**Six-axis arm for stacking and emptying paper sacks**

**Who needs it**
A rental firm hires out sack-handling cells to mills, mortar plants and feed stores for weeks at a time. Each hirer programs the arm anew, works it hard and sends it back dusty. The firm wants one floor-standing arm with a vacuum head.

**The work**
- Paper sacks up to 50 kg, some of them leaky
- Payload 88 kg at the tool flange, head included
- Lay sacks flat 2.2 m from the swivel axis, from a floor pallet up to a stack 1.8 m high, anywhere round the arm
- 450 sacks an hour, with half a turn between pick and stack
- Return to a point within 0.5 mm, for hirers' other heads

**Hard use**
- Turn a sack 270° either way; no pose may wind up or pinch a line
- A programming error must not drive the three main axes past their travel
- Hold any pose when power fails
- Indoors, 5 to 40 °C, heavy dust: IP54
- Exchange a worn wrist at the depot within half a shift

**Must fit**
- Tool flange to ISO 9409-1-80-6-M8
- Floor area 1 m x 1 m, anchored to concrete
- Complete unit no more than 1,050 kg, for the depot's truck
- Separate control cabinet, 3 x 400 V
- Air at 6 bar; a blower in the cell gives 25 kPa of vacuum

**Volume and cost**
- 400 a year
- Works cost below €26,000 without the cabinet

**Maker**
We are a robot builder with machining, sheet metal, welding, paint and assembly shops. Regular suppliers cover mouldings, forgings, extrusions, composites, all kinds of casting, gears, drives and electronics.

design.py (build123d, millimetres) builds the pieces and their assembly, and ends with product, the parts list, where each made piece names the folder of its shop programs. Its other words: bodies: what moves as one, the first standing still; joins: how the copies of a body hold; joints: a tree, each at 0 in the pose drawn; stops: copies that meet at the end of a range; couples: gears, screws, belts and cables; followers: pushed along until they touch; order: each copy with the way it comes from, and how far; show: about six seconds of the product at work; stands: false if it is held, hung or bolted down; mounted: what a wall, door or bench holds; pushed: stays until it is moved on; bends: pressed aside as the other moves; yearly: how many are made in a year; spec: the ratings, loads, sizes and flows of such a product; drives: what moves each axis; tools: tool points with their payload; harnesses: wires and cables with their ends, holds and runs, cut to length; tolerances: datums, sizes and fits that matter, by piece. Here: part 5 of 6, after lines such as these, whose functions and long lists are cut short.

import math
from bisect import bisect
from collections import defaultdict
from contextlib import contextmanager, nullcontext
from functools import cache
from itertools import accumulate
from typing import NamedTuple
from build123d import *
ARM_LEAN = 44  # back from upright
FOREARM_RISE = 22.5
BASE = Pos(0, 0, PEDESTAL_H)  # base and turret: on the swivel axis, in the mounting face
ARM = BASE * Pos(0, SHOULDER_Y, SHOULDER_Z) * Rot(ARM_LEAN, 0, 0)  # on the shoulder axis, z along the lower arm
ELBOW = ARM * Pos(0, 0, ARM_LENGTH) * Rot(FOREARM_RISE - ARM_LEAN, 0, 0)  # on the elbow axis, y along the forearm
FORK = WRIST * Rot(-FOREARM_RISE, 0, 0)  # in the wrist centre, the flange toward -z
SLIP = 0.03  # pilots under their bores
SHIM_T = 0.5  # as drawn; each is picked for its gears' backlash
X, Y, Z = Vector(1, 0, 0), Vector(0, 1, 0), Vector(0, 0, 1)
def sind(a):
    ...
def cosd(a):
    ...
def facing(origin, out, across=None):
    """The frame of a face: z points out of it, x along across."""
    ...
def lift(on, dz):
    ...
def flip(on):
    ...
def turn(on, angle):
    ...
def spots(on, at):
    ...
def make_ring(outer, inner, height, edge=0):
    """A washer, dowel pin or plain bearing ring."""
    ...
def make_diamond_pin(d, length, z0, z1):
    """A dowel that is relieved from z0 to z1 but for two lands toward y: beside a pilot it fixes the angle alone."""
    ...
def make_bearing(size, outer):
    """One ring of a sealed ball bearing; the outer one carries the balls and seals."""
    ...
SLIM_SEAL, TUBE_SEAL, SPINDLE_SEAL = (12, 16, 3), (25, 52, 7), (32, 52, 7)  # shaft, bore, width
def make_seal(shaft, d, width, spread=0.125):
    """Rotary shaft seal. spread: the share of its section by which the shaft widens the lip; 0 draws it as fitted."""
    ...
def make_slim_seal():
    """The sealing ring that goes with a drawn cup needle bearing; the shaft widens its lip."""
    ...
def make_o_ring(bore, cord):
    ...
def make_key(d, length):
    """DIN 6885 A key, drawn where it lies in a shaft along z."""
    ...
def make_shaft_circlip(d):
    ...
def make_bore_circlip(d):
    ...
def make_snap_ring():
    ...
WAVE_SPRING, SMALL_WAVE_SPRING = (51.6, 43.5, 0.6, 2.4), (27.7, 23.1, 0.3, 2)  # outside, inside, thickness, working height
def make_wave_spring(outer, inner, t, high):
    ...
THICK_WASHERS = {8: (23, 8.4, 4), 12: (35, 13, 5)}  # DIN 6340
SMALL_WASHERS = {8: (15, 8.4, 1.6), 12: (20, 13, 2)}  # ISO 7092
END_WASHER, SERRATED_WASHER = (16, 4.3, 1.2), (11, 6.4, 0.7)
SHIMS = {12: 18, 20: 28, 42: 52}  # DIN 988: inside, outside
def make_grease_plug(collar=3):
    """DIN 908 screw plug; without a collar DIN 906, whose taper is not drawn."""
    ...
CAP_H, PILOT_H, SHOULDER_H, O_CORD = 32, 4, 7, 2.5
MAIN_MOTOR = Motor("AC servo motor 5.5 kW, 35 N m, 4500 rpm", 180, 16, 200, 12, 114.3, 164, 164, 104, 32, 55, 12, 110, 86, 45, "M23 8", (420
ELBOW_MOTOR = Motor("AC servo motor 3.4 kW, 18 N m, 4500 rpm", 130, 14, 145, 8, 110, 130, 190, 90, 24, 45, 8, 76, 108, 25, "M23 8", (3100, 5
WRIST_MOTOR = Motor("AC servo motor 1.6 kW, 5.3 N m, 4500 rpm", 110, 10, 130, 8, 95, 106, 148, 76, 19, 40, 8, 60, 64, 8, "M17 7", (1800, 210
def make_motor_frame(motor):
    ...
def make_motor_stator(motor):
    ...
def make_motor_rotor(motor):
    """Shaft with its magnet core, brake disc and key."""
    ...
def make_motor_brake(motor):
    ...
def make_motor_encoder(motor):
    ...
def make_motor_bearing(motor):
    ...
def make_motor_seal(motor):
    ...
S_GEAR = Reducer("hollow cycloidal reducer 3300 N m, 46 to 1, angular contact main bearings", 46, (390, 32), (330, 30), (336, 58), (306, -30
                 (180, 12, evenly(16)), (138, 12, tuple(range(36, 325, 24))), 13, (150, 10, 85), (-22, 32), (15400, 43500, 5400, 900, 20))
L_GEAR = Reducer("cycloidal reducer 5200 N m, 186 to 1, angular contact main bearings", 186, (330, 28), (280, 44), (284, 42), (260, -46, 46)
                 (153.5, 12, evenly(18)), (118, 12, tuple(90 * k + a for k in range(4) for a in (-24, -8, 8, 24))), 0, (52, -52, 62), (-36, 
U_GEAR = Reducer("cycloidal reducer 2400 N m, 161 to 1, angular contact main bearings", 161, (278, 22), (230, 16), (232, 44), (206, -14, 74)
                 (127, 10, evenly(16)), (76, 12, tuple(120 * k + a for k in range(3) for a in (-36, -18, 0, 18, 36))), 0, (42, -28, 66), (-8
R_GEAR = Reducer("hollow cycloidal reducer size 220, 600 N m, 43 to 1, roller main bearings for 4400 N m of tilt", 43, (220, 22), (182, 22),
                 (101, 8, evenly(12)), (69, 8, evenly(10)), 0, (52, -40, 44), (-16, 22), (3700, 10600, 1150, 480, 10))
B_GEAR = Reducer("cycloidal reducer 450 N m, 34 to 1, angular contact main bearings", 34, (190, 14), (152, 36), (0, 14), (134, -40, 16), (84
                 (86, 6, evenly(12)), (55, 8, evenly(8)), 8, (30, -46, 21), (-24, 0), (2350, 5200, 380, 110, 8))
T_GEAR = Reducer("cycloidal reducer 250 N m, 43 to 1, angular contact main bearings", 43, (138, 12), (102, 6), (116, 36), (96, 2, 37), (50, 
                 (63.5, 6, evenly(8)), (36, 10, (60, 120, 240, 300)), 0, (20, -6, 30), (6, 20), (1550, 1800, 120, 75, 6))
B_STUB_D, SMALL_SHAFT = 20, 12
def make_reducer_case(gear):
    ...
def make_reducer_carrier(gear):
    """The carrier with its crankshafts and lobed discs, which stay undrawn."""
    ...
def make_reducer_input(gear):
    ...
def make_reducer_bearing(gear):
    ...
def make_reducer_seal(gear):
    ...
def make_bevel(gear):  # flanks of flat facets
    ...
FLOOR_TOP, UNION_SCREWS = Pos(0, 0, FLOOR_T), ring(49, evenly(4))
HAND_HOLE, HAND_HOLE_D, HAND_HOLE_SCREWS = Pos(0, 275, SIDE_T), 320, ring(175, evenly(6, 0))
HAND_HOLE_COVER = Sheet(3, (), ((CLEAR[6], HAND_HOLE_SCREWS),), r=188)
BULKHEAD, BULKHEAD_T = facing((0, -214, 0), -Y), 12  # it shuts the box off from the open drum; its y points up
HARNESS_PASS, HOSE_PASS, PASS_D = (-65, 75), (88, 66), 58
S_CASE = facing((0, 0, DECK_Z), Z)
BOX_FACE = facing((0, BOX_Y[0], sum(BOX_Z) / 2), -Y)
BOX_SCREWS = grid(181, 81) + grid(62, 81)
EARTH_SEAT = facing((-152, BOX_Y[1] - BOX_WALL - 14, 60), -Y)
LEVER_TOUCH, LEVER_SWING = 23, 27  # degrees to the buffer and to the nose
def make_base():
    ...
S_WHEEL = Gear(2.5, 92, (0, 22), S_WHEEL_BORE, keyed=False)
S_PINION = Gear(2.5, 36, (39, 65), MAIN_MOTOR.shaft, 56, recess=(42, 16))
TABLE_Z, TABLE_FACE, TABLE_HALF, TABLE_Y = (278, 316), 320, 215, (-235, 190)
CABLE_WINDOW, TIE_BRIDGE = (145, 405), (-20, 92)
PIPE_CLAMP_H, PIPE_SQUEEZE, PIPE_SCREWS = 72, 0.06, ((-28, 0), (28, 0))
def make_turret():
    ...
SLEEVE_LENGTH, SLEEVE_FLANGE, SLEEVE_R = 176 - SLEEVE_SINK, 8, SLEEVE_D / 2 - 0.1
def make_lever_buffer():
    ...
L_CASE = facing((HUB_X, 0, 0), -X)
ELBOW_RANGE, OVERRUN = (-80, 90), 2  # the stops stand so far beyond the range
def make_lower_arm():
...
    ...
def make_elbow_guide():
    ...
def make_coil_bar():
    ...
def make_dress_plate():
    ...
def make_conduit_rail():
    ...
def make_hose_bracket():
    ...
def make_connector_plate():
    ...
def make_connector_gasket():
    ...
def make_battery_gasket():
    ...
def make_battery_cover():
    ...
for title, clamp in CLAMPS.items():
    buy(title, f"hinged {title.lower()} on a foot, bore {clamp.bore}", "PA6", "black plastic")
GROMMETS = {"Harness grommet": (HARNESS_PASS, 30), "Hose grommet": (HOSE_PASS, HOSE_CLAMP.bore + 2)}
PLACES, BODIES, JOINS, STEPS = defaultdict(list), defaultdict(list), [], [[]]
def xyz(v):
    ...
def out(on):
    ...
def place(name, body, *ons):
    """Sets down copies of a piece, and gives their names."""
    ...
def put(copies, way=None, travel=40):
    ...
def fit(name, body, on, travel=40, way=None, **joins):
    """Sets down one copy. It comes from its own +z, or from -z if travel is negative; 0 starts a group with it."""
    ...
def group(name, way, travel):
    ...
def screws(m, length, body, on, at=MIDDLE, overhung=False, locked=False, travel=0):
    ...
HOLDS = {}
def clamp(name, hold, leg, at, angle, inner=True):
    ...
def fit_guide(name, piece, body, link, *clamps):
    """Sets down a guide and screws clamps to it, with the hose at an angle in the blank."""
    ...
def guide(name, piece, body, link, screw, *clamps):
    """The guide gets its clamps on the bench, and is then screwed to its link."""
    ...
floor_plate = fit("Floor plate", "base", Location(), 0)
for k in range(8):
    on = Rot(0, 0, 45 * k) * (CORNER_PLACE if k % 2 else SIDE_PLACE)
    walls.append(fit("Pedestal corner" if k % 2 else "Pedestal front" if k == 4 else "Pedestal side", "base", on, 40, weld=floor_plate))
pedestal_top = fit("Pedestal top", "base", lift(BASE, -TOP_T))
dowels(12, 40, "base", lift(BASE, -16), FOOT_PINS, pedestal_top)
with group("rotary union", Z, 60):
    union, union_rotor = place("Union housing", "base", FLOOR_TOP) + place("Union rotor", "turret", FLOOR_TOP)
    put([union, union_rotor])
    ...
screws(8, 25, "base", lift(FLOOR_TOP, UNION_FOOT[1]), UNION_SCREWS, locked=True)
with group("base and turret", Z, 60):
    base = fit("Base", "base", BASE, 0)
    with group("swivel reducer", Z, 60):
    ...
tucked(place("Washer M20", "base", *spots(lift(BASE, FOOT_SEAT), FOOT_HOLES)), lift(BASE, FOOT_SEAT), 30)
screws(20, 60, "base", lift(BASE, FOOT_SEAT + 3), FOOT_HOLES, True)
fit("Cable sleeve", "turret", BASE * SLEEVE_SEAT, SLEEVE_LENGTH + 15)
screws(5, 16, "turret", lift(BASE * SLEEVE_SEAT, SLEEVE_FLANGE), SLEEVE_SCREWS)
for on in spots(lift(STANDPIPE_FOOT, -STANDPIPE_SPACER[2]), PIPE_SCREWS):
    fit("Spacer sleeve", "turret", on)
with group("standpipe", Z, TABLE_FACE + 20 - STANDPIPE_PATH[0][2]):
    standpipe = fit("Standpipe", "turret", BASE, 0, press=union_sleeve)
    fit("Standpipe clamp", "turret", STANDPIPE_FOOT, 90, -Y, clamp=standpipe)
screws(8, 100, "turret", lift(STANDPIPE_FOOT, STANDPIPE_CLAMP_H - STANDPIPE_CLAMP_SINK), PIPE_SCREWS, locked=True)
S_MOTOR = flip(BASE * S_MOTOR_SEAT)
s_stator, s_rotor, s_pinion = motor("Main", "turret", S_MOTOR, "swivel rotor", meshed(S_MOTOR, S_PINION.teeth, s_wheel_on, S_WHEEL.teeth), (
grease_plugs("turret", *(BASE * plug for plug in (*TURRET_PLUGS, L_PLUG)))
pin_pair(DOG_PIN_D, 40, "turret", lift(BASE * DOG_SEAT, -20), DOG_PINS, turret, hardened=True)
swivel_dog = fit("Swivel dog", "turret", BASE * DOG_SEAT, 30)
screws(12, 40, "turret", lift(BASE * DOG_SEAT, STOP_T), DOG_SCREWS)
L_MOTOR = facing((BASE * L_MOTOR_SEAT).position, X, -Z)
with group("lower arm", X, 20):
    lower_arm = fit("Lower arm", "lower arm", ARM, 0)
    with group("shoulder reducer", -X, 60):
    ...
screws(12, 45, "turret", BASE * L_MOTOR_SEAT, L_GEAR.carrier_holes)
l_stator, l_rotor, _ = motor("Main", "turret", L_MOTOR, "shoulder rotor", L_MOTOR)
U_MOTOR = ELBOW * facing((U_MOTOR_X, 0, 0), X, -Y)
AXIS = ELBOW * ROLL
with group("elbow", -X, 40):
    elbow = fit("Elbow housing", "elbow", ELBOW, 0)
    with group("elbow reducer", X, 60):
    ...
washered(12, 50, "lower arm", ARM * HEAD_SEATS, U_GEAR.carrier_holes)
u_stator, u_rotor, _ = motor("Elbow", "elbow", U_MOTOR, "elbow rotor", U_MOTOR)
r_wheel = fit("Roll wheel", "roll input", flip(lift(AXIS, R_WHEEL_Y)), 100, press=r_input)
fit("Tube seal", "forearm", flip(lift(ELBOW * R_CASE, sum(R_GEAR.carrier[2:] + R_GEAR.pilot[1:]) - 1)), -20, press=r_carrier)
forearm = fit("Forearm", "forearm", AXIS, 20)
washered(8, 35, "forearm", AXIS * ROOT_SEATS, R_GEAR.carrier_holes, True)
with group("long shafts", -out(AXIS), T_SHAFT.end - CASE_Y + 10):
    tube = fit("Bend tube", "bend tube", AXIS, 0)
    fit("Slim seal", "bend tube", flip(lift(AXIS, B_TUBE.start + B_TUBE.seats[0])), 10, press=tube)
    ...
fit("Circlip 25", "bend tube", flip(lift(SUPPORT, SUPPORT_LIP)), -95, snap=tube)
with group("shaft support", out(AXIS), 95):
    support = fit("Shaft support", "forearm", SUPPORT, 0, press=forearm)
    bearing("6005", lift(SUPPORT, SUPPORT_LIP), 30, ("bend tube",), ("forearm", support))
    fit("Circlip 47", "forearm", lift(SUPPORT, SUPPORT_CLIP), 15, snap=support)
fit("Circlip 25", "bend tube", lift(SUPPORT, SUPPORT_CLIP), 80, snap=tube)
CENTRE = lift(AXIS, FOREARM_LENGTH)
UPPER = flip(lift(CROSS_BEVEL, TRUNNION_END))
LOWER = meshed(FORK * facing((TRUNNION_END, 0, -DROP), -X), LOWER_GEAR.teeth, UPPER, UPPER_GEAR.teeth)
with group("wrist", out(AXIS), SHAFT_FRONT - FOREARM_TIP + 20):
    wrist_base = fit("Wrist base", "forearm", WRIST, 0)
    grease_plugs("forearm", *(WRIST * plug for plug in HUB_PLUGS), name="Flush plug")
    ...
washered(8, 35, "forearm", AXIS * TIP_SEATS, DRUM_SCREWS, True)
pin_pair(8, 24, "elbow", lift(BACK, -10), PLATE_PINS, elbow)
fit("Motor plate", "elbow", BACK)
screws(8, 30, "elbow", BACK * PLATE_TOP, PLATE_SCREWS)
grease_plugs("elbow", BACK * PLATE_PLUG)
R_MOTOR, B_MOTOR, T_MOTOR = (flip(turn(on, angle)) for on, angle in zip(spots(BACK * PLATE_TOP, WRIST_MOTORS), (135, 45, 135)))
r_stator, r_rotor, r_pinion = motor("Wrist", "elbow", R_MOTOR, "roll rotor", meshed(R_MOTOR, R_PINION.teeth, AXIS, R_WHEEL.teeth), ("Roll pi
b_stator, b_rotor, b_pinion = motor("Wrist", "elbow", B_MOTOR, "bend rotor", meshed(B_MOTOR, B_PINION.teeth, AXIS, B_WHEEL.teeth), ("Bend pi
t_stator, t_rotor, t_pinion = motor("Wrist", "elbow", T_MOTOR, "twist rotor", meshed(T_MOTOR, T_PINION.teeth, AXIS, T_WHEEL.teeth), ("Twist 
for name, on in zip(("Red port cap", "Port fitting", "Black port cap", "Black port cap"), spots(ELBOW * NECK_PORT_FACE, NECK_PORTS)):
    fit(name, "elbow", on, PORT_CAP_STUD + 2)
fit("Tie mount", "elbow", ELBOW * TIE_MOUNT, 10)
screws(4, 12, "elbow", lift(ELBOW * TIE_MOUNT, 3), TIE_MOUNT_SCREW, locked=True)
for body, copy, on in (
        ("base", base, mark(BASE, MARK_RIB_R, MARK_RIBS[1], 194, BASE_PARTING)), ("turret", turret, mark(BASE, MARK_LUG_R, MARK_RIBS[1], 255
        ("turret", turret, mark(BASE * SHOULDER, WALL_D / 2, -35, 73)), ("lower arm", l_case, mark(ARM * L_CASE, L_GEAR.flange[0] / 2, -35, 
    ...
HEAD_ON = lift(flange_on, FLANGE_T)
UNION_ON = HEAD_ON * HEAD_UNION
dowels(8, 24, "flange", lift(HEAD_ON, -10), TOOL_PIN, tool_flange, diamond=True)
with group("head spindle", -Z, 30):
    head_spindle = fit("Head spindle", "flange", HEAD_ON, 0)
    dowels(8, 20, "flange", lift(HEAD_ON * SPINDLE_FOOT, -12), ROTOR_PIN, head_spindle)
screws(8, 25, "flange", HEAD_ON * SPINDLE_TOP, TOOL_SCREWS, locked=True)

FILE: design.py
with group("head frame", -Z, SPINDLE_END + 20):
    put(place("Head union stator", "fork", UNION_ON) + place("Head union rotor", "flange", UNION_ON))
    fit("Lower head plate", "fork", lift(UNION_ON, -HEAD_PLATE_T), -NECK_H - 5)
    screws(8, 25, "fork", flip(lift(UNION_ON, -HEAD_PLATE_T)), STATOR_SCREWS, locked=True)
    for at in POSTS:
        fit("Head post", "fork", HEAD_ON * PLATE_FACE * Pos(*at, 0), -20)
        screws(8, 20, "fork", lift(UNION_ON, -POST_SINK), [at], locked=True)
    SPIGOT_ON = UNION_ON * SUCTION_PORT
    cup_tail = fit("Hose tail", "fork", SPIGOT_ON)
    PUSH_INS = {}  # the copy, and its mouth
    for kind, body, ports in (("sense", "fork", SENSE_PORTS), ("inlet", "fork", AIR_INLETS), ("outlet", "flange", AIR_OUTLETS)):
        for k, port in enumerate(ports, 1):
            PUSH_INS[kind, k] = fit("Push-in fitting", body, UNION_ON * port, 12), lift(UNION_ON * port, PUSH_IN_H)
    with group("upper head plate", Z, 110):
        fit("Upper head plate", "fork", HEAD_ON, 0)
        fit("Torque stay", "fork", FORK * STAY.on, 20)
        HEAD_UNITS_ON = spots(HEAD_ON * PLATE_FACE, HEAD_UNITS)
        for name, on, over in zip(("Vacuum switch", "Blow-off valve"), HEAD_UNITS_ON, (STAY.sheet.t, 0)):
            fit(name, "fork", on)
            screws(6, 20, "fork", flip(lift(on, -HEAD_PLATE_T - over)), HEAD_UNIT_SCREWS, locked=True)
        guide("Hose bracket", HOSE_BRACKET, "fork", FORK, (8, 16), clamp("Conduit clamp", "conduit at head", 1, BRACKET_CLAMP, BRACKET_ANGLE, False))
    screws(8, 25, "fork", flip(HEAD_ON), POSTS, locked=True)
screws(6, 40, "fork", lift(cover_on, B_COVER_T + STAY.sheet.t), STAY_SCREWS)
CUP_ON = lift(UNION_ON, ROTOR_Z[1] - CUP_SINK + CUP_T)  # the underside of the cup's plate
with group("suction cup", -Z, 30):
    fit("Cup plate", "flange", flip(CUP_ON), 0)
    fit("Skirt", "flange", CUP_ON)
    screws(6, 20, "flange", flip(CUP_ON) * CUP_TOP, SKIRT_SCREWS, locked=True)
    NEEDLES_ON = [turn(on, angle) for on, angle in zip(spots(CUP_ON, NEEDLE_UNITS), (0, 180))]
    for k, on in enumerate(NEEDLES_ON, 1):
        put(place("Needle gripper", "flange", on) + place("Needle slide", f"needles {k}", on * NEEDLE_HEAD), on.x_axis.direction)
        screws(6, 20, "flange", flip(lift(on, -CUP_T)), HEAD_UNIT_SCREWS, locked=True)
screws(8, 140, "flange", CUP_ON, ROTOR_SCREWS, locked=True)

# Guides and clamps, from the turret to the elbow
LINES = (("Harness clamp", "harness", HARNESS_LINE), ("Hose clamp", "hose", HOSE_LINE))
guide("Rear guide", REAR_GUIDE, "turret", BASE, (8, 16), *(clamp(kind, f"{what} at rear", 1, at, 90, False) for (kind, what, _), at in zip(LINES, REAR_CLAMPS)))
guide("Side guide", SIDE_GUIDE, "turret", BASE, (8, 16), *(clamp(kind, f"{what} at side", 1, at, 90) for (kind, what, _), at in zip(LINES, SIDE_CLAMPS)))
guide("Arm guide", ARM_GUIDE, "lower arm", ARM, (8, 16),
      *(clamp(kind, f"{what} {height}", 0, (y, z), 90) for kind, what, y in LINES for height, z in zip(("low", "mid"), ARM_CLAMP_Z)))
guide("Head guide", HEAD_GUIDE, "lower arm", ARM, (8, 16), clamp("Hose clamp", "hose high", 0, (HOSE_LINE, ARM_CLAMP_Z[2]), 90))
guide("Motor guard", MOTOR_GUARD, "elbow", ELBOW, (6, 16))
guide("Elbow guide", ELBOW_GUIDE, "elbow", ELBOW, (6, 12),
      clamp("Harness clamp", "harness at elbow", 0, STRAP_CLAMPS[0], STRAP_SLANT, False), clamp("Harness clamp", "harness behind", 1, STRAP_CLAMPS[1], 0, False))

# Dress package
valve_middle = [sum(values) / 2 for values in zip(*VALVE_SCREWS)]
VALVES_ON = ELBOW * DRESS_ON * DRESS_PLATE.sheet.leg(1) * Pos(*valve_middle, DRESS_T)
with group("dress plate", ELBOW.z_axis.direction, 20):
    fit_guide("Dress plate", DRESS_PLATE, "elbow", ELBOW, clamp("Conduit clamp", "conduit end", 0, CONDUIT_END, CONDUIT_END_ANGLE))
    valves = fit("Valve block", "elbow", VALVES_ON)
    screws(6, 16, "elbow", flip(lift(VALVES_ON, -DRESS_T)), VALVE_FIXING, locked=True)
screws(8, 20, "elbow", lift(ELBOW * DRESS_ON, DRESS_T), in_flat(DRESS_ON, DRESS_SCREWS[::2]), locked=True)
guide("Coil bar", COIL_BAR, "elbow", ELBOW, (8, 25))
PIPE_FEET = [ELBOW * Pos(TUBE_X, y, DRESS_Z + DRESS_T) for y in PIPE_CLAMP_Y]
with group("dress tube", ELBOW.z_axis.direction, 30):
    dress_tube = fit("Dress tube", "elbow", ELBOW, 0)
    for where, y, on in zip(("front", "rear"), HOSE_RING_Y[::-1], PIPE_FEET[::-1]):
        twin = fit("Twin ring", "elbow", ELBOW * Pos(TUBE_X, y, PIPE_Z), y - 40, -out(AXIS), clamp=dress_tube)
        HOLDS[f"hose {where} ring"] = {"by": twin, "at": xyz((ELBOW * Pos(TUBE_X, y, PIPE_Z + HOSE_RING_RISE)).position), "along": xyz(out(AXIS))}
        fit("Pipe clamp", "elbow", on, 520, -out(AXIS), clamp=dress_tube)
    on = ELBOW * RAIL.on
    fit("Pipe clamp", "elbow", flip(on), 100, -X, clamp=dress_tube)
    for mouth in (facing((TUBE_X, PIPE_START, PIPE_Z), -Y), facing((PIPE_END, PIPE_CORNER, PIPE_Z), -X)):
        fit("Tube plug", "elbow", ELBOW * mouth, 20, press=dress_tube)
    guide("Conduit rail", RAIL, "elbow", ELBOW, None,
          *(clamp("Conduit ring", f"conduit ring {k}", leg, at, 0) for k, (leg, at) in enumerate(RAIL_CLAMPS, 1)), clamp("Hose ring", "hose on rail", 1, RAIL_HOSE, 0))
    screws(8, 80, "elbow", lift(flip(on), PIPE_CLAMP_H), PIPE_SCREWS, locked=True)
for on in PIPE_FEET:
    screws(8, 80, "elbow", lift(on, PIPE_CLAMP_H), PIPE_SCREWS, locked=True)

# Connector plate
for title, (at, _) in GROMMETS.items():
    on = BASE * BULKHEAD * Pos(*at, 0)
    HOLDS[title.lower()] = {"by": fit(title, "base", on, 25, press=base), "at": xyz(lift(on, -BULKHEAD_T / 2).position), "along": xyz(Y)}
earth_washer = fit("Serrated washer", "base", BASE * EARTH_SEAT, 10)
EARTH_ON = lift(BASE * EARTH_SEAT, SERRATED_WASHER[2])
box_gasket = fit("Connector gasket", "base", BASE * BOX_FACE)
screws(6, 12, "base", lift(EARTH_ON, 1))  # earth screw, on its ring terminal
PANEL_ON = lift(BASE * BOX_FACE, GASKET_T)
PANEL_OUT = lift(PANEL_ON, PANEL_T)
BOARD_ON = flip(PANEL_ON * Pos(*BOARD_AT, -SPACER_H))
with group("connector plate", -Y, 60):
    fit("Connector plate", "base", PANEL_ON, 0)
    for title, at, holes in (("Power", POWER_SOCKET, POWER_SCREWS), ("Signal", SIGNAL_SOCKET, SIGNAL_SCREWS)):
        fit(f"{title} socket", "base", PANEL_OUT * Pos(*at, 0))
        screws(4, 8, "base", PANEL_OUT * Pos(*at, 4), holes)
    for title, at in (("Air", AIR_INLET), ("Hose", HOSE_INLET)):
        fit(f"{title} coupling", "base", PANEL_OUT * Pos(*at, 0), 50)
        fit(f"{title} coupling nut", "base", flip(PANEL_ON * Pos(*at, 0)), 50)
    fit("Black port cap", "base", PANEL_OUT * Pos(*SPARE_PORT, 0), PORT_CAP_STUD + 2)
    fit("Port cap nut", "base", flip(PANEL_ON * Pos(*SPARE_PORT, 0)), PORT_CAP_STUD)
    put(place("Standoff", "base", *spots(lift(BOARD_ON, -SPACER_H), BOARD_HOLES)), Y)
    screws(3, 8, "base", PANEL_OUT * Pos(*BOARD_AT, 0), BOARD_HOLES)
    board = fit("Encoder board", "base", BOARD_ON)
    screws(3, 6, "base", lift(BOARD_ON, BOARD_T), BOARD_HOLES)
    DOOR_ON = PANEL_OUT * Pos(*BATTERY_DOOR, GASKET_T)
    fit("Battery gasket", "base", lift(DOOR_ON, -GASKET_T))
    with group("battery", -Y, 40):
        fit("Battery cover", "base", DOOR_ON, 0)
        battery = fit("Backup battery", "base", flip(DOOR_ON))
        screws(4, 8, "base", lift(DOOR_ON, BATTERY_COVER.t), BATTERY_FIXING)
    screws(4, 8, "base", lift(DOOR_ON, BATTERY_COVER.t), BATTERY_SCREWS)
screws(6, 16, "base", PANEL_OUT, BOX_SCREWS)
HAND_HOLE_ON = PLACES["Pedestal front"][0] * HAND_HOLE
fit("Hand hole cover", "base", HAND_HOLE_ON)
screws(6, 12, "base", lift(HAND_HOLE_ON, HAND_HOLE_COVER.t), HAND_HOLE_SCREWS)

# ---------------------------------------------------------------- joints and drives
JOINTS, COUPLES, DRIVES = [], [], []


def hinge(name, on, moves, frame, **more):
    JOINTS.append({"name": name, "type": "hinge", "on": on, "moves": moves, "at": xyz(frame.position), "axis": xyz(out(frame)), **more})


def follower(name, on, frame, drive, ratio, between, **more):
    hinge(name, on, name, frame)
    COUPLES.append({"follows": name, "drive": drive, "ratio": ratio, "between": between, **more})


# The ranges are counted from the pose as drawn
hinge("swivel", "base", "turret", BASE * S_CASE, range=[-180, 180])
hinge("shoulder", "turret", "lower arm", ARM * L_CASE, range=[-90 + ARM_LEAN, 155 + ARM_LEAN])
hinge("elbow", "lower arm", "elbow", ELBOW * U_CASE, range=[end + ARM_LEAN - FOREARM_RISE for end in ELBOW_RANGE])
hinge("roll", "elbow", "forearm", ELBOW * R_CASE, range=[-360, 360])
hinge("bend", "forearm", "fork", FORK * B_CASE, range=[end + 90 + FOREARM_RISE for end in (-125, 125)])
hinge("twist", "fork", "flange", FORK * T_CASE, range=[-360, 360])
hinge("stop lever", "base", "stop lever", PIVOT, range=[-LEVER_SWING, LEVER_SWING])
follower("swivel input", "turret", s_wheel_on, "swivel", S_GEAR.ratio, [s_input, s_carrier], unit=True)
follower("swivel rotor", "turret", flip(S_MOTOR), "swivel input", -S_WHEEL.teeth / S_PINION.teeth, [s_pinion, s_wheel])
follower("shoulder rotor", "turret", flip(L_MOTOR), "shoulder", L_GEAR.ratio, [l_input, l_case], unit=True)
follower("elbow rotor", "elbow", U_MOTOR, "elbow", -U_GEAR.ratio, [u_input, u_carrier], unit=True)
follower("roll input", "elbow", ELBOW * R_CASE, "roll", R_GEAR.ratio, [r_input, r_carrier], unit=True)
follower("roll rotor", "elbow", R_MOTOR, "roll input", -R_WHEEL.teeth / R_PINION.teeth, [r_pinion, r_wheel])
# The wrist is coupled: the bend and twist motors also turn with the roll, and the twist motor with the bend.
follower("bend input", "forearm", flip(FORK * B_CASE), "bend", -B_GEAR.ratio, [b_input, b_case], unit=True)
follower("bend tube", "forearm", lift(CENTRE, -100), "bend input", -B_BEVEL_WHEEL.teeth / B_BEVEL_PINION.teeth, [b_bevel_pinion, b_bevel_wheel])
follower("bend rotor", "elbow", B_MOTOR, "bend tube", -B_WHEEL.teeth / B_PINION.teeth, [b_pinion, b_wheel])
follower("twist input", "fork", flip(FORK * T_CASE), "twist", -T_GEAR.ratio, [t_input, t_carrier], unit=True)
follower("lower shaft", "fork", flip(LOWER), "twist input", -T_BEVEL_WHEEL.teeth / T_BEVEL_PINION.teeth, [lower_bevel, t_bevel_wheel])
follower("cross shaft", "forearm", flip(UPPER), "lower shaft", -LOWER_GEAR.teeth / UPPER_GEAR.teeth, [upper_gear, lower_gear])
follower("twist shaft", "forearm", lift(CENTRE, -100), "cross shaft", -T_BEVEL_WHEEL.teeth / T_BEVEL_PINION.teeth, [t_bevel_pinion, cross_bevel])
follower("twist rotor", "elbow", T_MOTOR, "twist shaft", -T_WHEEL.teeth / T_PINION.teeth, [t_pinion, t_wheel])
for joint, by, rated, peak, speed, more in (
        ("swivel", [s_stator, s_rotor], 3250, 7800, 170, {}), ("shoulder", [l_stator, l_rotor], 5200, 11000, 140, {}), ("elbow", [u_stator, u_rotor], 2400, 5400, 160, {}),
        ("roll", [r_stator, r_rotor], 430, 1030, 230, {}), ("bend", [b_stator, b_rotor], 430, 1030, 230, {"with": "roll"}), ("twist", [t_stator, t_rotor], 240, 600, 350, {"with": "bend"})):
    DRIVES.append({"joint": joint, "by": by, "rated": rated, "peak": peak, "speed": speed, "brake": True, **more})
for k, on in enumerate(NEEDLES_ON, 1):
    name, head = f"needles {k}", on * NEEDLE_HEAD
    JOINTS.append({"name": name, "type": "slide", "on": "flange", "moves": name, "at": xyz(head.position), "axis": xyz(out(head)), "range": [0, NEEDLE_STROKE]})
    DRIVES.append({"joint": name, "by": [f"Needle gripper-{k}", f"Needle slide-{k}"], "rated": 200, "peak": 200, "speed": 300})


# ---------------------------------------------------------------- cables and hoses
# The controller stands in its own cabinet, with the mains switch and the fuse of each rail. Its motor and brake lines come in at the power socket, its other supplies and its signals at the signal socket:
#   six servo amplifiers, 3 x 400 V: 18 A rated for swivel and shoulder, 12 A for the elbow, 6 A for each wrist axis; each motor has its own screened power cable
#   brake outputs, 24 V, 1 A each: two cores of each power cable; the stop circuit cuts amplifiers and brakes in the cabinet
#   encoder supply, 5 V 0.8 A, and six data pairs: the signal cable to the encoder board, and from there one cable to each encoder
#   backup battery, 3.6 V: through a diode on the encoder board to all six encoders
#   tool supply, 24 V 0.5 A, and the field bus: one cable each to the valve block, which drives its valves (needles, blow-off, one spare) and reads the vacuum switch
#   protective earth: a core to each motor's frame, and a wire from the power socket's leading contact to the screw in the base
#   air, 6 bar: the air coupling to the valve block; vacuum, from the cell's blower and its shut-off valve: the hose coupling, by rotary union, standpipe and the head's union, to the cup
#   screens: those of the motors end on the earthed screen clamps of the power socket and on the shells of the motors' plugs; those of the encoders, on a pin each
#   of the board's plugs, which the board earths through its four standoffs and the connector plate and passes on to the signal socket, as the field bus does its own
# Through the swivel each motor's cores run loose in a copper braid of their own, without a jacket. They hang in a loop in the pedestal and wind half a turn
# round the standpipe: 0.7 m along the axis take the twist. On the turret each braid goes on as the screen of a jacketed cable.
# Vacuum hose and conduit slide in their rings, and their loops hold enough to wind a whole turn round the forearm either way, at any bend.
def point(on, *at):
    return xyz((on * Pos(*at)).position)


def way(on, *points):
    return [point(on, *at) for at in points]


def end(copy, by, mouth, **more):
    return {"on": copy, "by": by, "at": xyz(mouth.position), "out": xyz(out(mouth)), "row": xyz(mouth.x_axis.direction), **more}


def breakout(on, at, direction):
    return {"at": point(on, *at), "along": xyz(((on * Pos(*direction)).position - on.position).normalized())}


def tie(copy, on, at, direction):
    return {"tie": copy, **breakout(on, at, direction)}


def coil(title, copy, r, d, tops):
    """A spare length, d across, in turns of radius r. Each is tied on a frame, whose x it runs along and under which it hangs. Gives the ties, and the way from the first to the last."""
    tops = [lift(on, d / 2 + 1) for on in tops]
    ties = {f"{title} tie {k}": tie(copy, on, (0, 0, 0), (1, 0, 0)) for k, on in enumerate(tops, 1)}
    via = [f"{title} tie 1"]
    for name, on, ahead in zip(list(ties)[1:], tops, tops[1:]):
        pitch = (on.inverse() * ahead).position.Y
        via += [round(2 * math.pi * r), *way(on, *((r * sind(60 * k), pitch * k / 6, r * cosd(60 * k) - r) for k in range(1, 6))), name]
    return ties, via


def holds(*names):
    return {name: HOLDS[name] for name in names}


def air_hose(a, b, colour):
    return {"kind": f"{colour} PU air hose", "d": 8, "from": a, "to": b}


def screen(net, a, b):
    return [net, a, b, "bare", 0]

SERVOS = {"S": (s_stator, MAIN_MOTOR, S_MOTOR), "L": (l_stator, MAIN_MOTOR, L_MOTOR), "U": (u_stator, ELBOW_MOTOR, U_MOTOR),
          "R": (r_stator, WRIST_MOTOR, R_MOTOR), "B": (b_stator, WRIST_MOTOR, B_MOTOR), "T": (t_stator, WRIST_MOTOR, T_MOTOR)}
POWER_CORES = {MAIN_MOTOR: (4, 14, 8.6, 18), ELBOW_MOTOR: (2.5, 12, 7.4, 12), WRIST_MOTOR: (1, 8.4, 5.8, 6)}  # mm2, diameter of the cable and of the bare braid, rated amps
POWER_PINS = {"M23 8": ("1", "4", "3", "2", "A", "B"), "M17 7": ("1", "2", "3", "PE", "4", "5")}  # U, V, W, earth, brake


def socket_end(title, poles, at, **rating):
    return end("Connector plate-1", f"heavy-duty {poles}", flip(PANEL_OUT * Pos(*at, -SOCKET_DEPTH)), drawn=f"{title} socket-1", **rating)


ends = {"power": socket_end("Power", 43, POWER_SOCKET, amps=40, mm2=6), "signal": socket_end("Signal", 24, SIGNAL_SOCKET, amps=10, mm2=2.5),
        "earth": end(earth_washer, "ring M6", facing(EARTH_ON.position, Z, -Y)),
        "jackets": {"body": "turret", "by": "strip", "at": xyz(Vector(HOLDS["harness at rear"]["at"]) + 36 * X), "along": xyz(X)},
        "air": end("Air coupling-1", "fitting", flip(PANEL_OUT * Pos(*AIR_INLET, -AIR_COUPLING[2]))),
        **{name: end(valves, by, VALVES_ON * port) for name, by, port in zip(("valve supply", "valve bus", "valve air"), ("M12 4", "M12 5", "fitting"), VALVE_PORTS)},
        **{ref: {"board": board, "ref": ref, "keyed": "coloured housings"} for ref in ("J1", "J2", "J3")}}
COLOURS = ("red", "black", "white", "green", "blue", "yellow", "brown", "orange", "violet", "grey", "pink")
cables = [{"kind": "16x0.25 screened cable, twisted pairs", "d": 8, "from": "signal", "to": "J1",
           "cores": [screen(net, "19", str(pin)) if net == "SCREEN" else [net, str(n), str(pin), COLOURS[n % 11], 0.4 if net in ("+5V", "GND") else 0.01]
                     for n, (pin, net) in enumerate(SOCKET_PINS.items(), 1)]},
          {"kind": "yellow 2x0.5 robot cable", "d": 5.6, "from": "signal", "to": "valve supply", "cores": [["+24V", "17", "1", "brown", 0.5], ["0V", "18", "3", "blue", 0.5]]},
          {"kind": "green 4x0.25 screened robot cable, twisted pairs", "d": 6, "from": "signal", "to": "valve bus",
           "cores": [[net, str(21 + k), str(1 + k), COLOURS[k], 0.01] for k, net in enumerate(("TX_P", "RX_P", "TX_N", "RX_N"))] + [screen("SCREEN", "20", "5")]},
          air_hose("air", "valve air", "blue")]
wires = [["PE", "power.PE", "earth.1", "4 mm2 green-yellow"]]
for k, (axis, (stator, size, on)) in enumerate(SERVOS.items()):
    frame, (mm2, d, braid, amps), (ref, pins) = stator.replace("stator", "frame"), POWER_CORES[size], encoder_pins(k)
    for kind, by, mouth in zip(("power", "encoder"), (size.plug, "M12 8"), size.sockets):
        ends[f"{axis} {kind}"] = end(frame, by, on * mouth, keyed="lengths and labels")
    cores = (("U", "red", mm2, amps), ("V", "white", mm2, amps), ("W", "black", mm2, amps), ("PE", "green-yellow", mm2, 0), ("BRAKE+", "brown", 0.5, 1), ("BRAKE-", "blue", 0.5, 1))
    cores = [(f"{axis}_{net}", str(6 * k + n), pin, *core) for n, (pin, (net, *core)) in enumerate(zip(POWER_PINS[size.plug], cores), 1)]
    cores = [[net, n, pin, colour if area == mm2 else f"{colour} {area} mm2", load] for net, n, pin, colour, area, load in cores] + [screen(f"{axis}_SCREEN", str(37 + k), "shell")]
    cables += [{"kind": f"4x{mm2} screened torsion robot cable with brake pair, PTFE 600 V cores in a bare braid", "d": braid, "from": "power", "to": "jackets",
                "cores": [[net, n, n, *core] for net, n, _, *core in cores]},
               {"kind": f"4x{mm2} screened servo robot cable with brake pair", "d": d, "from": "jackets", "to": f"{axis} power", "cores": cores},
               {"kind": "5x0.25 screened robot cable, data pair twisted", "d": 5.6, "from": ref, "to": f"{axis} encoder",
                "cores": [screen(net, str(pin), "shell") if net == "SCREEN" else [net, str(pin), str(n), COLOURS[n - 1], 0.12] for n, (pin, net) in enumerate(pins.items(), 1)]}]

ARM_HARNESS = {
    "name": "Arm harness", "after": box_gasket, "ends": ends, "cables": cables, "wires": wires,
    "holds": holds(*(f"harness {where}" for where in ("grommet", "at rear", "at side", "low", "mid", "at elbow", "behind"))) | {
        "box": breakout(BASE, (HARNESS_PASS[0], -250, HARNESS_PASS[1]), (0, 1, 0)), "bridge": tie(turret, BASE, (*TIE_BRIDGE, TABLE_Z[1] + 26), (-1, 0, 0)),
        "table": breakout(BASE, (268, -110, 354), (0.2, 1, 0)), "window": breakout(BASE, (-170, 120, 395), (-1, 0.7, 0.2)),
        "strap": breakout(ELBOW, (-90, -97, 167), (-1, 0, 0)), "motors": breakout(ELBOW, (-140, -165, 250), (0.4, -0.2, 1)),
        "neck": breakout(ELBOW, (-180, 270, 290), (0.2, 1, 0)),
        **{f"neck tie {k}": tie("Tie mount-1", ELBOW * TIE_MOUNT, (0, y, TIE_MOUNT_H + 7.5), (1, 0, 0)) for k, y in enumerate((7, -7), 1)}},
    "runs": [
        ["power", 165, "box"], ["air", 200, "box"], ["power", 180, "earth"], ["signal", 170, "box"], ["signal", 420, *way(BASE, (20, -270, 90), (-5, -270, 135)), "J1"], ["J2", 165, "box"], ["J3", 175, "box"],
        {"cover": "grey sleeve", "via": ["box", 42, "harness grommet", 1850, *way(BASE, (-70, -125, 20), (-85, -150, -150), (-50, -165, -310), (15, -90, -350), (36, -12, -240), (36, 0, 0), (24, 0, 150),
                                                                                (24, -3, 320), (38, -70, 384), (36, -170, 362), (55, -245, 348)), "harness at rear", 36, "jackets"]},
        {"cover": "ties", "via": ["jackets", 220, "table", 230, "harness at side",
                                  710, *way(BASE, (240, 270, 400), (185, 385, 530), (130, 330, 655)), "harness low", 321, "harness mid",
                                  595, *way(ARM, (160, 90, 760), (185, 105, 930)), "harness at elbow", 195, *way(ELBOW, (116, -68, 138)), "harness behind", 144, "strap"]},
        ["table", 440, *way(BASE, (250, 0, 360), (170, 70, 352), (70, 90, 345)), "bridge", 170, "window"],
        ["window", 185, *way(BASE, (-232, 185, 420)), "L power"], ["window", 245, *way(BASE, (-240, 175, 415), (-268, 235, 475)), "L encoder"],
        ["table", 320, *way(BASE, (280, 5, 385), (282, 25, 445)), "S power"], ["table", 290, *way(BASE, (255, 0, 400), (240, 0, 480)), "S encoder"],
        ["strap", 235, *way(ELBOW, (-215, -95, 140)), "U power"], ["strap", 295, *way(ELBOW, (-250, -80, 135)), "U encoder"],
        ["strap", 185, *way(ELBOW, (-165, -130, 180)), "motors"],
        *(["motors", length, *way(ELBOW, *bow), f"{axis} {kind}"] for kind in ("power", "encoder")
          for axis, length, bow in (("R", 300, [(-120, -175, 310), (-85, -160, 275)]), ("B", 380, [(-60, -185, 320), (90, -175, 270)]), ("T", 200, [(-90, -165, 335)]))),
        {"cover": "ties", "via": ["strap", 310, *way(ELBOW, (-175, -70, 172), (-180, 40, 188)), "neck tie 1",
                                  360, *way(ELBOW, (-180, 176, 130), (-184, 124, 76), (-190, 68, 130), (-188, 92, 184)), "neck tie 2", 200, *way(ELBOW, (-180, 200, 200), (-184, 220, 268)), "neck"]},
        ["neck", 125, "valve supply"], ["neck", 125, "valve bus"], ["neck", 165, "valve air"]]}

BATTERY_LEAD = {
    "name": "Battery lead", "after": "@battery",
    "ends": {"cells": end(battery, "lead", flip(DOOR_ON) * facing((-30, 0, 8), Z, Y), pitch=4), "J4": {"board": board, "ref": "J4"}},
    "runs": [["cells", 220, *way(BASE, (80, -300, 150), (30, -300, 140)), "J4"]],
    "wires": [["CELL", "cells.1", "J4.1", "AWG24 red", 0.01], ["GND", "cells.2", "J4.2", "AWG24 black", 0.01]]}

FEED_HOSE = {
    "name": "Feed hose", "after": box_gasket,
    "ends": {"inlet": end("Hose coupling-1", "fitting", flip(PANEL_OUT * Pos(*HOSE_INLET, -HOSE_COUPLING[2]))),
             "union": end(union_tail, "fitting", lift(FLOOR_TOP * UNION_PORT, HOSE_COUPLING[2]))},
    "runs": [{"cover": "white conduit 32", "via": ["inlet", 950, HOLDS["hose grommet"]["at"], *way(BASE, (95, -115, 5), (140, -85, -170), (220, -35, -390), (195, 0, -510)), "union"]}],
    "cables": [{"kind": "white suction hose", "d": HOSE_COUPLING[1], "from": "inlet", "to": "union"}]}

HOSE_LENGTH = 3210
HOSE_LOOP = ((125, -237, 57), (186, 41, -10), (267, 296, -126), (254, 345, -335))
VACUUM_HOSE = {
    "name": "Vacuum hose", "after": box_gasket,
    "ends": {"pipe": end(standpipe, "fitting", BASE * facing(STANDPIPE_PATH[-1], -Y)), "cup": end(cup_tail, "fitting", lift(SPIGOT_ON, HOSE_COUPLING[2]))},
    "holds": holds(*(f"hose {where}" for where in ("at rear", "at side", "low", "mid", "high"))),
    "runs": [{"cover": "white conduit 32", "via": [
        "pipe", 228, *way(BASE, (5, -215, 398)), "hose at rear",
        520, *way(BASE, (255, -205, 405), (300, -50, 410)), "hose at side", 710, *way(BASE, (255, 250, 450), (215, 335, 560), (150, 285, 650)), "hose low", 321, "hose mid", 203, "hose high",
        HOSE_LENGTH, *way(ELBOW, (200, -35, 0), (215, -113, 195), (190, -98, 386), (135, 40, 478)), *(HOLDS[f"hose {where}"]["at"] for where in ("rear ring", "front ring", "on rail")),
        *way(FORK, *HOSE_LOOP), "cup"]}],
    "cables": [{"kind": "white suction hose", "d": HOSE_COUPLING[1], "from": "pipe", "to": "cup"}]}


def push_in(kind, k):
    copy, mouth = PUSH_INS[kind, k]
    return end(copy, "fitting", mouth)


UNIT_PORT, UNIT_OUTLET = facing((0, -42, 45), -Y), facing((0, 42, 45), Y)
CONDUIT_LENGTH = 2387
CONDUIT_REAR = ((13, 266, 442), (-6, 418, 485))
CONDUIT_LOOP = ((-199, -346, 55), (-391, -540, -85), (-359, -372, -219), (-241, -87, -193))
BAR_TOP = ELBOW * COIL_BAR.on * COIL_BAR.sheet.leg(2) * Pos(0, COIL_BAR_Y, COIL_BAR.sheet.t)
AIR_TIES, AIR_COIL = coil("air", "Coil bar-1", 85, 17, [turn(BAR_TOP * Pos((a + b) / 2, 0, 0), 90) for a, b in zip(TIE_HOLES[1:], TIE_HOLES[2:])])
SENSOR_TIES, SENSOR_COIL = coil("sensor", "Coil bar-1", 62, 5, [turn(BAR_TOP * Pos(TIE_HOLES[0] + x, 0, 0), 90) for x in (9, 15, 21)])
HEAD_PACKAGE = {
    "name": "Head package",
    "ends": {**{f"outlet {k}": end(valves, "fitting", VALVES_ON * VALVE_PORTS[2 + k]) for k in (1, 2, 3)}, "sensor": end(valves, "M12 4", VALVES_ON * VALVE_PORTS[6]),
             "switch": end("Vacuum switch-1", "M12 4", HEAD_UNITS_ON[0] * UNIT_PORT), "blow-off": end("Blow-off valve-1", "fitting", HEAD_UNITS_ON[1] * UNIT_PORT),
             **{f"needles {k}": push_in("inlet", k) for k in (1, 2)}},
    "holds": holds("conduit end", "conduit at head") | AIR_TIES | SENSOR_TIES | {
        "loop": breakout(ELBOW, (-172, 418, 410), (-0.1, -0.4, 1)), "mouth": breakout(ELBOW, (-128, 118, 419), (1, 0.1, 0)), "head": breakout(FORK, (-80, 270, -235), (0, -1, -0.6))},
    "runs": [*([name, length, "loop"] for name, length in (("outlet 1", 170), ("outlet 2", 150), ("outlet 3", 135))),
             {"cover": "ties", "via": ["loop", 155, *way(ELBOW, (-174, 385, 482)), *AIR_COIL, 280, *way(ELBOW, (-208, 230, 480), (-185, 140, 428)), "mouth"]},
             ["sensor", 565, *way(ELBOW, (-150, 425, 135), (-165, 360, 140), (-172, 345, 210), (-162, 385, 330), (-150, 392, 450)), *SENSOR_COIL, 260, *way(ELBOW, (-168, 230, 475), (-168, 140, 426)), "mouth"],
             ["mouth", 67, "conduit end"],
             {"cover": f"conduit {CONDUIT_BORE}", "via": ["conduit end", CONDUIT_LENGTH, *way(ELBOW, *CONDUIT_REAR), *(HOLDS[f"conduit ring {k}"]["at"] for k in (1, 2, 3)),
                                                          *way(FORK, *CONDUIT_LOOP), "conduit at head"]},
             {"cover": "spiral", "via": ["conduit at head", 215, *way(FORK, (-92, 262, -132), (-80, 300, -180)), "head"]},
             ["head", 340, *way(FORK, (-20, 160, -275), (85, 150, -240)), "switch"], ["head", 240, *way(FORK, (-100, 150, -240)), "blow-off"],
             ["head", 270, *way(FORK, (-10, 175, -310)), "needles 1"], ["head", 245, *way(FORK, (-70, 170, -305)), "needles 2"]],
    "cables": [air_hose("outlet 1", "needles 1", "blue"), air_hose("outlet 2", "needles 2", "blue"), air_hose("outlet 3", "blow-off", "black"),
               {"kind": "orange 3x0.34 robot cable", "d": 5, "from": "sensor", "to": "switch",
                "cores": [["+24V", "1", "1", "brown", 0.05], ["0V", "3", "3", "blue", 0.05], ["VACUUM", "4", "4", "black", 0.01]]}]}
CUP_HOSES = [{"name": f"{unit} hose", "runs": [["unit", 250, *way(FORK, (side * 98, -115, -262), (side * 82, -135, -335)), "union"]], "cables": [air_hose("unit", "union", "black")],
              "ends": {"unit": end(f"{unit}-1", "fitting", on * UNIT_OUTLET), "union": push_in("sense", k)}}
             for k, (unit, on, side) in enumerate(zip(("Vacuum switch", "Blow-off valve"), HEAD_UNITS_ON, (1, -1)), 1)]
CUP_HOSES += [{"name": f"Needle hose {k}", "runs": [["union", 205, *way(on, (-45, 122, -14), (12, 118, 18)), "gripper"]], "cables": [air_hose("union", "gripper", "blue")],
               "ends": {"union": push_in("outlet", k), "gripper": end(f"Needle gripper-{k}", "fitting", on * NEEDLE_PORT)}} for k, on in enumerate(NEEDLES_ON, 1)]
HARNESSES = [ARM_HARNESS, BATTERY_LEAD, FEED_HOSE, VACUUM_HOSE, HEAD_PACKAGE, *CUP_HOSES]


if __name__ == "__main__":
    assembly = Compound(children=[
        *[at * make_floor_plate() for at in PLACES["Floor plate"]],  # Floor plate
        *[at * make_pedestal_side() for at in PLACES["Pedestal side"]],  # Pedestal side
        *[at * make_pedestal_front() for at in PLACES["Pedestal front"]],  # Pedestal front
        *[at * make_hand_hole_cover() for at in PLACES["Hand hole cover"]],  # Hand hole cover
        *[at * make_pedestal_corner() for at in PLACES["Pedestal corner"]],  # Pedestal corner
        *[at * make_pedestal_top() for at in PLACES["Pedestal top"]],  # Pedestal top
        *[at * make_base() for at in PLACES["Base"]],  # Base
        *[at * make_swivel_wheel() for at in PLACES["Swivel wheel"]],  # Swivel wheel
        *[at * make_lever_pivot() for at in PLACES["Lever pivot"]],  # Lever pivot
        *[at * make_stop_lever() for at in PLACES["Stop lever"]],  # Stop lever
        *[at * make_turret() for at in PLACES["Turret"]],  # Turret
        *[at * make_cable_sleeve() for at in PLACES["Cable sleeve"]],  # Cable sleeve
        *[at * make_swivel_pinion() for at in PLACES["Swivel pinion"]],  # Swivel pinion
        *[at * make_swivel_dog() for at in PLACES["Swivel dog"]],  # Swivel dog
        *[at * make_lower_arm() for at in PLACES["Lower arm"]],  # Lower arm
        *[at * make_stop_pin() for at in PLACES["Stop pin"]],  # Stop pin
        *[at * make_elbow_pin() for at in PLACES["Elbow pin"]],  # Elbow pin
        *[at * make_core_cover() for at in PLACES["Core cover"]],  # Core cover
        *[at * make_elbow_housing() for at in PLACES["Elbow housing"]],  # Elbow housing
        *[at * make_stop_plate() for at in PLACES["Stop plate"]],  # Stop plate
        *[at * make_roll_wheel() for at in PLACES["Roll wheel"]],  # Roll wheel
        *[at * make_forearm() for at in PLACES["Forearm"]],  # Forearm
        *[at * make_wrist_base() for at in PLACES["Wrist base"]],  # Wrist base
        *[at * make_bend_tube() for at in PLACES["Bend tube"]],  # Bend tube
        *[at * make_twist_shaft() for at in PLACES["Twist shaft"]],  # Twist shaft
        *[at * make_shaft_bush() for at in PLACES["Shaft bush"]],  # Shaft bush
        *[at * make_shaft_support() for at in PLACES["Shaft support"]],  # Shaft support
        *[at * make_bend_spindle() for at in PLACES["Bend spindle"]],  # Bend spindle
        *[at * make_twist_stub() for at in PLACES["Twist stub"]],  # Twist stub
        *[at * make_twist_sleeve() for at in PLACES["Twist sleeve"]],  # Twist sleeve
        *[at * make_bend_sleeve() for at in PLACES["Bend sleeve"]],  # Bend sleeve
        *[at * make_wrist_drum() for at in PLACES["Wrist drum"]],  # Wrist drum
        *[at * make_wrist_fork() for at in PLACES["Wrist fork"]],  # Wrist fork
        *[at * make_bend_cover() for at in PLACES["Bend cover"]],  # Bend cover
        *[at * make_trunnion() for at in PLACES["Trunnion"]],  # Trunnion
        *[at * make_cross_shaft() for at in PLACES["Cross shaft"]],  # Cross shaft
        *[at * make_upper_gear() for at in PLACES["Upper gear"]],  # Upper gear
        *[at * make_lower_shaft() for at in PLACES["Lower shaft"]],  # Lower shaft
        *[at * make_cartridge() for at in PLACES["Cartridge"]],  # Cartridge
        *[at * make_lower_gear() for at in PLACES["Lower gear"]],  # Lower gear
        *[at * make_gear_cover() for at in PLACES["Gear cover"]],  # Gear cover
        *[at * make_tool_flange() for at in PLACES["Tool flange"]],  # Tool flange
        *[at * make_bend_wheel() for at in PLACES["Bend wheel"]],  # Bend wheel
        *[at * make_twist_wheel() for at in PLACES["Twist wheel"]],  # Twist wheel
        *[at * make_motor_plate() for at in PLACES["Motor plate"]],  # Motor plate
        *[at * make_roll_pinion() for at in PLACES["Roll pinion"]],  # Roll pinion
        *[at * make_bend_pinion() for at in PLACES["Bend pinion"]],  # Bend pinion
        *[at * make_twist_pinion() for at in PLACES["Twist pinion"]],  # Twist pinion
        *[at * make_zero_mark() for at in PLACES["Zero mark"]],  # Zero mark
        *[at * make_head_spindle() for at in PLACES["Head spindle"]],  # Head spindle
        *[at * make_upper_head_plate() for at in PLACES["Upper head plate"]],  # Upper head plate
        *[at * make_head_post() for at in PLACES["Head post"]],  # Head post
        *[at * make_hose_bracket() for at in PLACES["Hose bracket"]],  # Hose bracket
        *[at * make_lower_head_plate() for at in PLACES["Lower head plate"]],  # Lower head plate
        *[at * make_torque_stay() for at in PLACES["Torque stay"]],  # Torque stay
        *[at * make_cup_plate() for at in PLACES["Cup plate"]],  # Cup plate
        *[at * make_rear_guide() for at in PLACES["Rear guide"]],  # Rear guide
        *[at * make_side_guide() for at in PLACES["Side guide"]],  # Side guide
        *[at * make_arm_guide() for at in PLACES["Arm guide"]],  # Arm guide
        *[at * make_head_guide() for at in PLACES["Head guide"]],  # Head guide
        *[at * make_motor_guard() for at in PLACES["Motor guard"]],  # Motor guard
        *[at * make_elbow_guide() for at in PLACES["Elbow guide"]],  # Elbow guide
        *[at * make_coil_bar() for at in PLACES["Coil bar"]],  # Coil bar
        *[at * make_dress_plate() for at in PLACES["Dress plate"]],  # Dress plate
        *[at * make_dress_tube() for at in PLACES["Dress tube"]],  # Dress tube
        *[at * make_standpipe() for at in PLACES["Standpipe"]],  # Standpipe
        *[at * make_conduit_rail() for at in PLACES["Conduit rail"]],  # Conduit rail
        *[at * make_connector_gasket() for at in PLACES["Connector gasket"]],  # Connector gasket
        *[at * make_connector_plate() for at in PLACES["Connector plate"]],  # Connector plate
        *[at * make_encoder_board() for at in PLACES["Encoder board"]],  # Encoder board
        *[at * make_battery_gasket() for at in PLACES["Battery gasket"]],  # Battery gasket
        *[at * make_battery_cover() for at in PLACES["Battery cover"]],  # Battery cover
        *[at * make_ring(12, 0, 40, 1.2) for at in PLACES["Dowel 12x40"]],  # Dowel 12x40
        *[at * make_reducer_case(S_GEAR) for at in PLACES["Swivel reducer case"]],  # Swivel reducer case
        *[at * make_reducer_carrier(S_GEAR) for at in PLACES["Swivel reducer carrier"]],  # Swivel reducer carrier
        *[at * make_reducer_input(S_GEAR) for at in PLACES["Swivel reducer input"]],  # Swivel reducer input
        *[at * make_reducer_bearing(S_GEAR) for at in PLACES["Swivel reducer bearing"]],  # Swivel reducer bearing
        *[at * make_reducer_seal(S_GEAR) for at in PLACES["Swivel reducer seal"]],  # Swivel reducer seal
        *[at * make_o_ring(332, O_CORD) for at in PLACES["O-ring 332"]],  # O-ring 332
        *[at * make_seal(2 * SLEEVE_R, S_GEAR.sleeve[0] + 0.3, 12, 0.015) for at in PLACES["Sleeve seal"]],  # Sleeve seal
        *[at * make_ring(*THICK_WASHERS[12]) for at in PLACES["Washer M12"]],  # Washer M12
        *[at * make_lever_buffer() for at in PLACES["Lever buffer"]],  # Lever buffer
        *[at * make_ring(37, 21, 3) for at in PLACES["Washer M20"]],  # Washer M20
        *[at * make_motor_frame(MAIN_MOTOR) for at in PLACES["Main motor frame"]],  # Main motor frame
        *[at * make_motor_stator(MAIN_MOTOR) for at in PLACES["Main motor stator"]],  # Main motor stator
        *[at * make_motor_brake(MAIN_MOTOR) for at in PLACES["Main motor brake"]],  # Main motor brake
        *[at * make_motor_encoder(MAIN_MOTOR) for at in PLACES["Main motor encoder"]],  # Main motor encoder
        *[at * make_motor_bearing(MAIN_MOTOR) for at in PLACES["Main motor bearing"]],  # Main motor bearing
        *[at * make_motor_seal(MAIN_MOTOR) for at in PLACES["Main motor seal"]],  # Main motor seal
        *[at * make_motor_rotor(MAIN_MOTOR) for at in PLACES["Main motor rotor"]],  # Main motor rotor
        *[at * make_o_ring(116, O_CORD) for at in PLACES["O-ring 116"]],  # O-ring 116
        *[at * make_grease_plug() for at in PLACES["Grease plug"]],  # Grease plug
        *[at * make_grease_plug(0) for at in PLACES["Flush plug"]],  # Flush plug
        *[at * make_reducer_case(L_GEAR) for at in PLACES["Shoulder reducer case"]],  # Shoulder reducer case
        *[at * make_reducer_carrier(L_GEAR) for at in PLACES["Shoulder reducer carrier"]],  # Shoulder reducer carrier
        *[at * make_reducer_input(L_GEAR) for at in PLACES["Shoulder reducer input"]],  # Shoulder reducer input
        *[at * make_reducer_bearing(L_GEAR) for at in PLACES["Shoulder reducer bearing"]],  # Shoulder reducer bearing
        *[at * make_reducer_seal(L_GEAR) for at in PLACES["Shoulder reducer seal"]],  # Shoulder reducer seal
        *[at * make_o_ring(282, O_CORD) for at in PLACES["O-ring 282"]],  # O-ring 282
        *[at * make_diamond_pin(12, 28, 16, 28) for at in PLACES["Diamond pin 12x28"]],  # Diamond pin 12x28
        *[at * make_ring(*SMALL_WASHERS[12]) for at in PLACES["Small washer M12"]],  # Small washer M12
        *[at * make_ring(*SMALL_WASHERS[8]) for at in PLACES["Small washer M8"]],  # Small washer M8
        *[at * make_buffer(*STOP_BUFFER) for at in PLACES["Buffer"]],  # Buffer

        *[at * make_reducer_case(U_GEAR) for at in PLACES["Elbow reducer case"]],  # Elbow reducer case
        *[at * make_reducer_carrier(U_GEAR) for at in PLACES["Elbow reducer carrier"]],  # Elbow reducer carrier
        *[at * make_reducer_input(U_GEAR) for at in PLACES["Elbow reducer input"]],  # Elbow reducer input
        *[at * make_reducer_bearing(U_GEAR) for at in PLACES["Elbow reducer bearing"]],  # Elbow reducer bearing
        *[at * make_reducer_seal(U_GEAR) for at in PLACES["Elbow reducer seal"]],  # Elbow reducer seal
        *[at * make_o_ring(232, O_CORD) for at in PLACES["O-ring 232"]],  # O-ring 232
        *[at * make_reducer_case(R_GEAR) for at in PLACES["Roll reducer case"]],  # Roll reducer case
        *[at * make_reducer_carrier(R_GEAR) for at in PLACES["Roll reducer carrier"]],  # Roll reducer carrier
        *[at * make_reducer_input(R_GEAR) for at in PLACES["Roll reducer input"]],  # Roll reducer input
        *[at * make_reducer_bearing(R_GEAR) for at in PLACES["Roll reducer bearing"]],  # Roll reducer bearing
        *[at * make_reducer_seal(R_GEAR) for at in PLACES["Roll reducer seal"]],  # Roll reducer seal
        *[at * make_o_ring(184, O_CORD) for at in PLACES["O-ring 184"]],  # O-ring 184
        *[at * make_motor_frame(ELBOW_MOTOR) for at in PLACES["Elbow motor frame"]],  # Elbow motor frame
        *[at * make_motor_stator(ELBOW_MOTOR) for at in PLACES["Elbow motor stator"]],  # Elbow motor stator
        *[at * make_motor_brake(ELBOW_MOTOR) for at in PLACES["Elbow motor brake"]],  # Elbow motor brake
        *[at * make_motor_encoder(ELBOW_MOTOR) for at in PLACES["Elbow motor encoder"]],  # Elbow motor encoder
        *[at * make_motor_bearing(ELBOW_MOTOR) for at in PLACES["Elbow motor bearing"]],  # Elbow motor bearing
        *[at * make_motor_seal(ELBOW_MOTOR) for at in PLACES["Elbow motor seal"]],  # Elbow motor seal
        *[at * make_motor_rotor(ELBOW_MOTOR) for at in PLACES["Elbow motor rotor"]],  # Elbow motor rotor
        *[at * make_o_ring(112, O_CORD) for at in PLACES["O-ring 112"]],  # O-ring 112
        *[at * make_bearing("6005", False) for at in PLACES["Bearing 6005 inner"]],  # Bearing 6005 inner
        *[at * make_bearing("6005", True) for at in PLACES["Bearing 6005 outer"]],  # Bearing 6005 outer
        *[at * make_bearing("6201", False) for at in PLACES["Bearing 6201 inner"]],  # Bearing 6201 inner
        *[at * make_bearing("6201", True) for at in PLACES["Bearing 6201 outer"]],  # Bearing 6201 outer
        *[at * make_o_ring(*BUSH_O_RING) for at in PLACES["Bush O-ring"]],  # Bush O-ring
        *[at * make_snap_ring() for at in PLACES["Snap ring"]],  # Snap ring
        *[at * make_slim_seal() for at in PLACES["Slim seal"]],  # Slim seal
        *[at * make_seal(TUBE_SEAL[0], TUBE_SEAL[1] + 0.3, TUBE_SEAL[2], 0.02) for at in PLACES["Tube seal"]],  # Tube seal
        *[at * make_seal(SPINDLE_SEAL[0], SPINDLE_SEAL[1] + 0.2, SPINDLE_SEAL[2], 0.02) for at in PLACES["Spindle seal"]],  # Spindle seal
        *[at * make_shaft_circlip(12) for at in PLACES["Circlip 12"]],  # Circlip 12
        *[at * make_shaft_circlip(25) for at in PLACES["Circlip 25"]],  # Circlip 25
        *[at * make_bore_circlip(47) for at in PLACES["Circlip 47"]],  # Circlip 47
        *[at * make_ring(SHIMS[12], 12 + 2 * SLIP, SHIM_T) for at in PLACES["Shim 12"]],  # Shim 12
        *[at * make_ring(SHIMS[20], 20 + 2 * SLIP, SHIM_T) for at in PLACES["Shim 20"]],  # Shim 20
        *[at * make_ring(SHIMS[42] - 2 * SLIP, 42, SHIM_T) for at in PLACES["Shim 42"]],  # Shim 42
        *[at * make_ring(*REAR_WASHER) for at in PLACES["Support washer"]],  # Support washer
        *[at * make_wave_spring(*WAVE_SPRING) for at in PLACES["Wave spring"]],  # Wave spring
        *[at * make_wave_spring(*SMALL_WAVE_SPRING) for at in PLACES["Small wave spring"]],  # Small wave spring
        *[at * make_ring(*END_WASHER) for at in PLACES["End washer"]],  # End washer
        *[at * make_ring(NEEDLE[1], NEEDLE[0] + 0.06, NEEDLE[2]) for at in PLACES["Needle bearing"]],  # Needle bearing
        *[at * make_bearing("6205", False) for at in PLACES["Bearing 6205 inner"]],  # Bearing 6205 inner
        *[at * make_bearing("6205", True) for at in PLACES["Bearing 6205 outer"]],  # Bearing 6205 outer
        *[at * make_key(TUBE_D, 12) for at in PLACES["Key 5x12"]],  # Key 5x12
        *[at * make_bevel(B_BEVEL_PINION) for at in PLACES["Bend bevel pinion"]],  # Bend bevel pinion
        *[at * make_ring(20, 12.2, THRUST_T) for at in PLACES["Thrust washer"]],  # Thrust washer
        *[at * make_key(SMALL_SHAFT, 10) for at in PLACES["Key 4x10"]],  # Key 4x10
        *[at * make_bevel(T_BEVEL_PINION) for at in PLACES["Twist bevel pinion"]],  # Twist bevel pinion
        *[at * make_reducer_case(B_GEAR) for at in PLACES["Bend reducer case"]],  # Bend reducer case
        *[at * make_reducer_carrier(B_GEAR) for at in PLACES["Bend reducer carrier"]],  # Bend reducer carrier
        *[at * make_reducer_input(B_GEAR) for at in PLACES["Bend reducer input"]],  # Bend reducer input
        *[at * make_reducer_bearing(B_GEAR) for at in PLACES["Bend reducer bearing"]],  # Bend reducer bearing
        *[at * make_reducer_seal(B_GEAR) for at in PLACES["Bend reducer seal"]],  # Bend reducer seal
        *[at * make_o_ring(154, O_CORD) for at in PLACES["O-ring 154"]],  # O-ring 154
        *[at * make_bevel(B_BEVEL_WHEEL) for at in PLACES["Bend bevel wheel"]],  # Bend bevel wheel
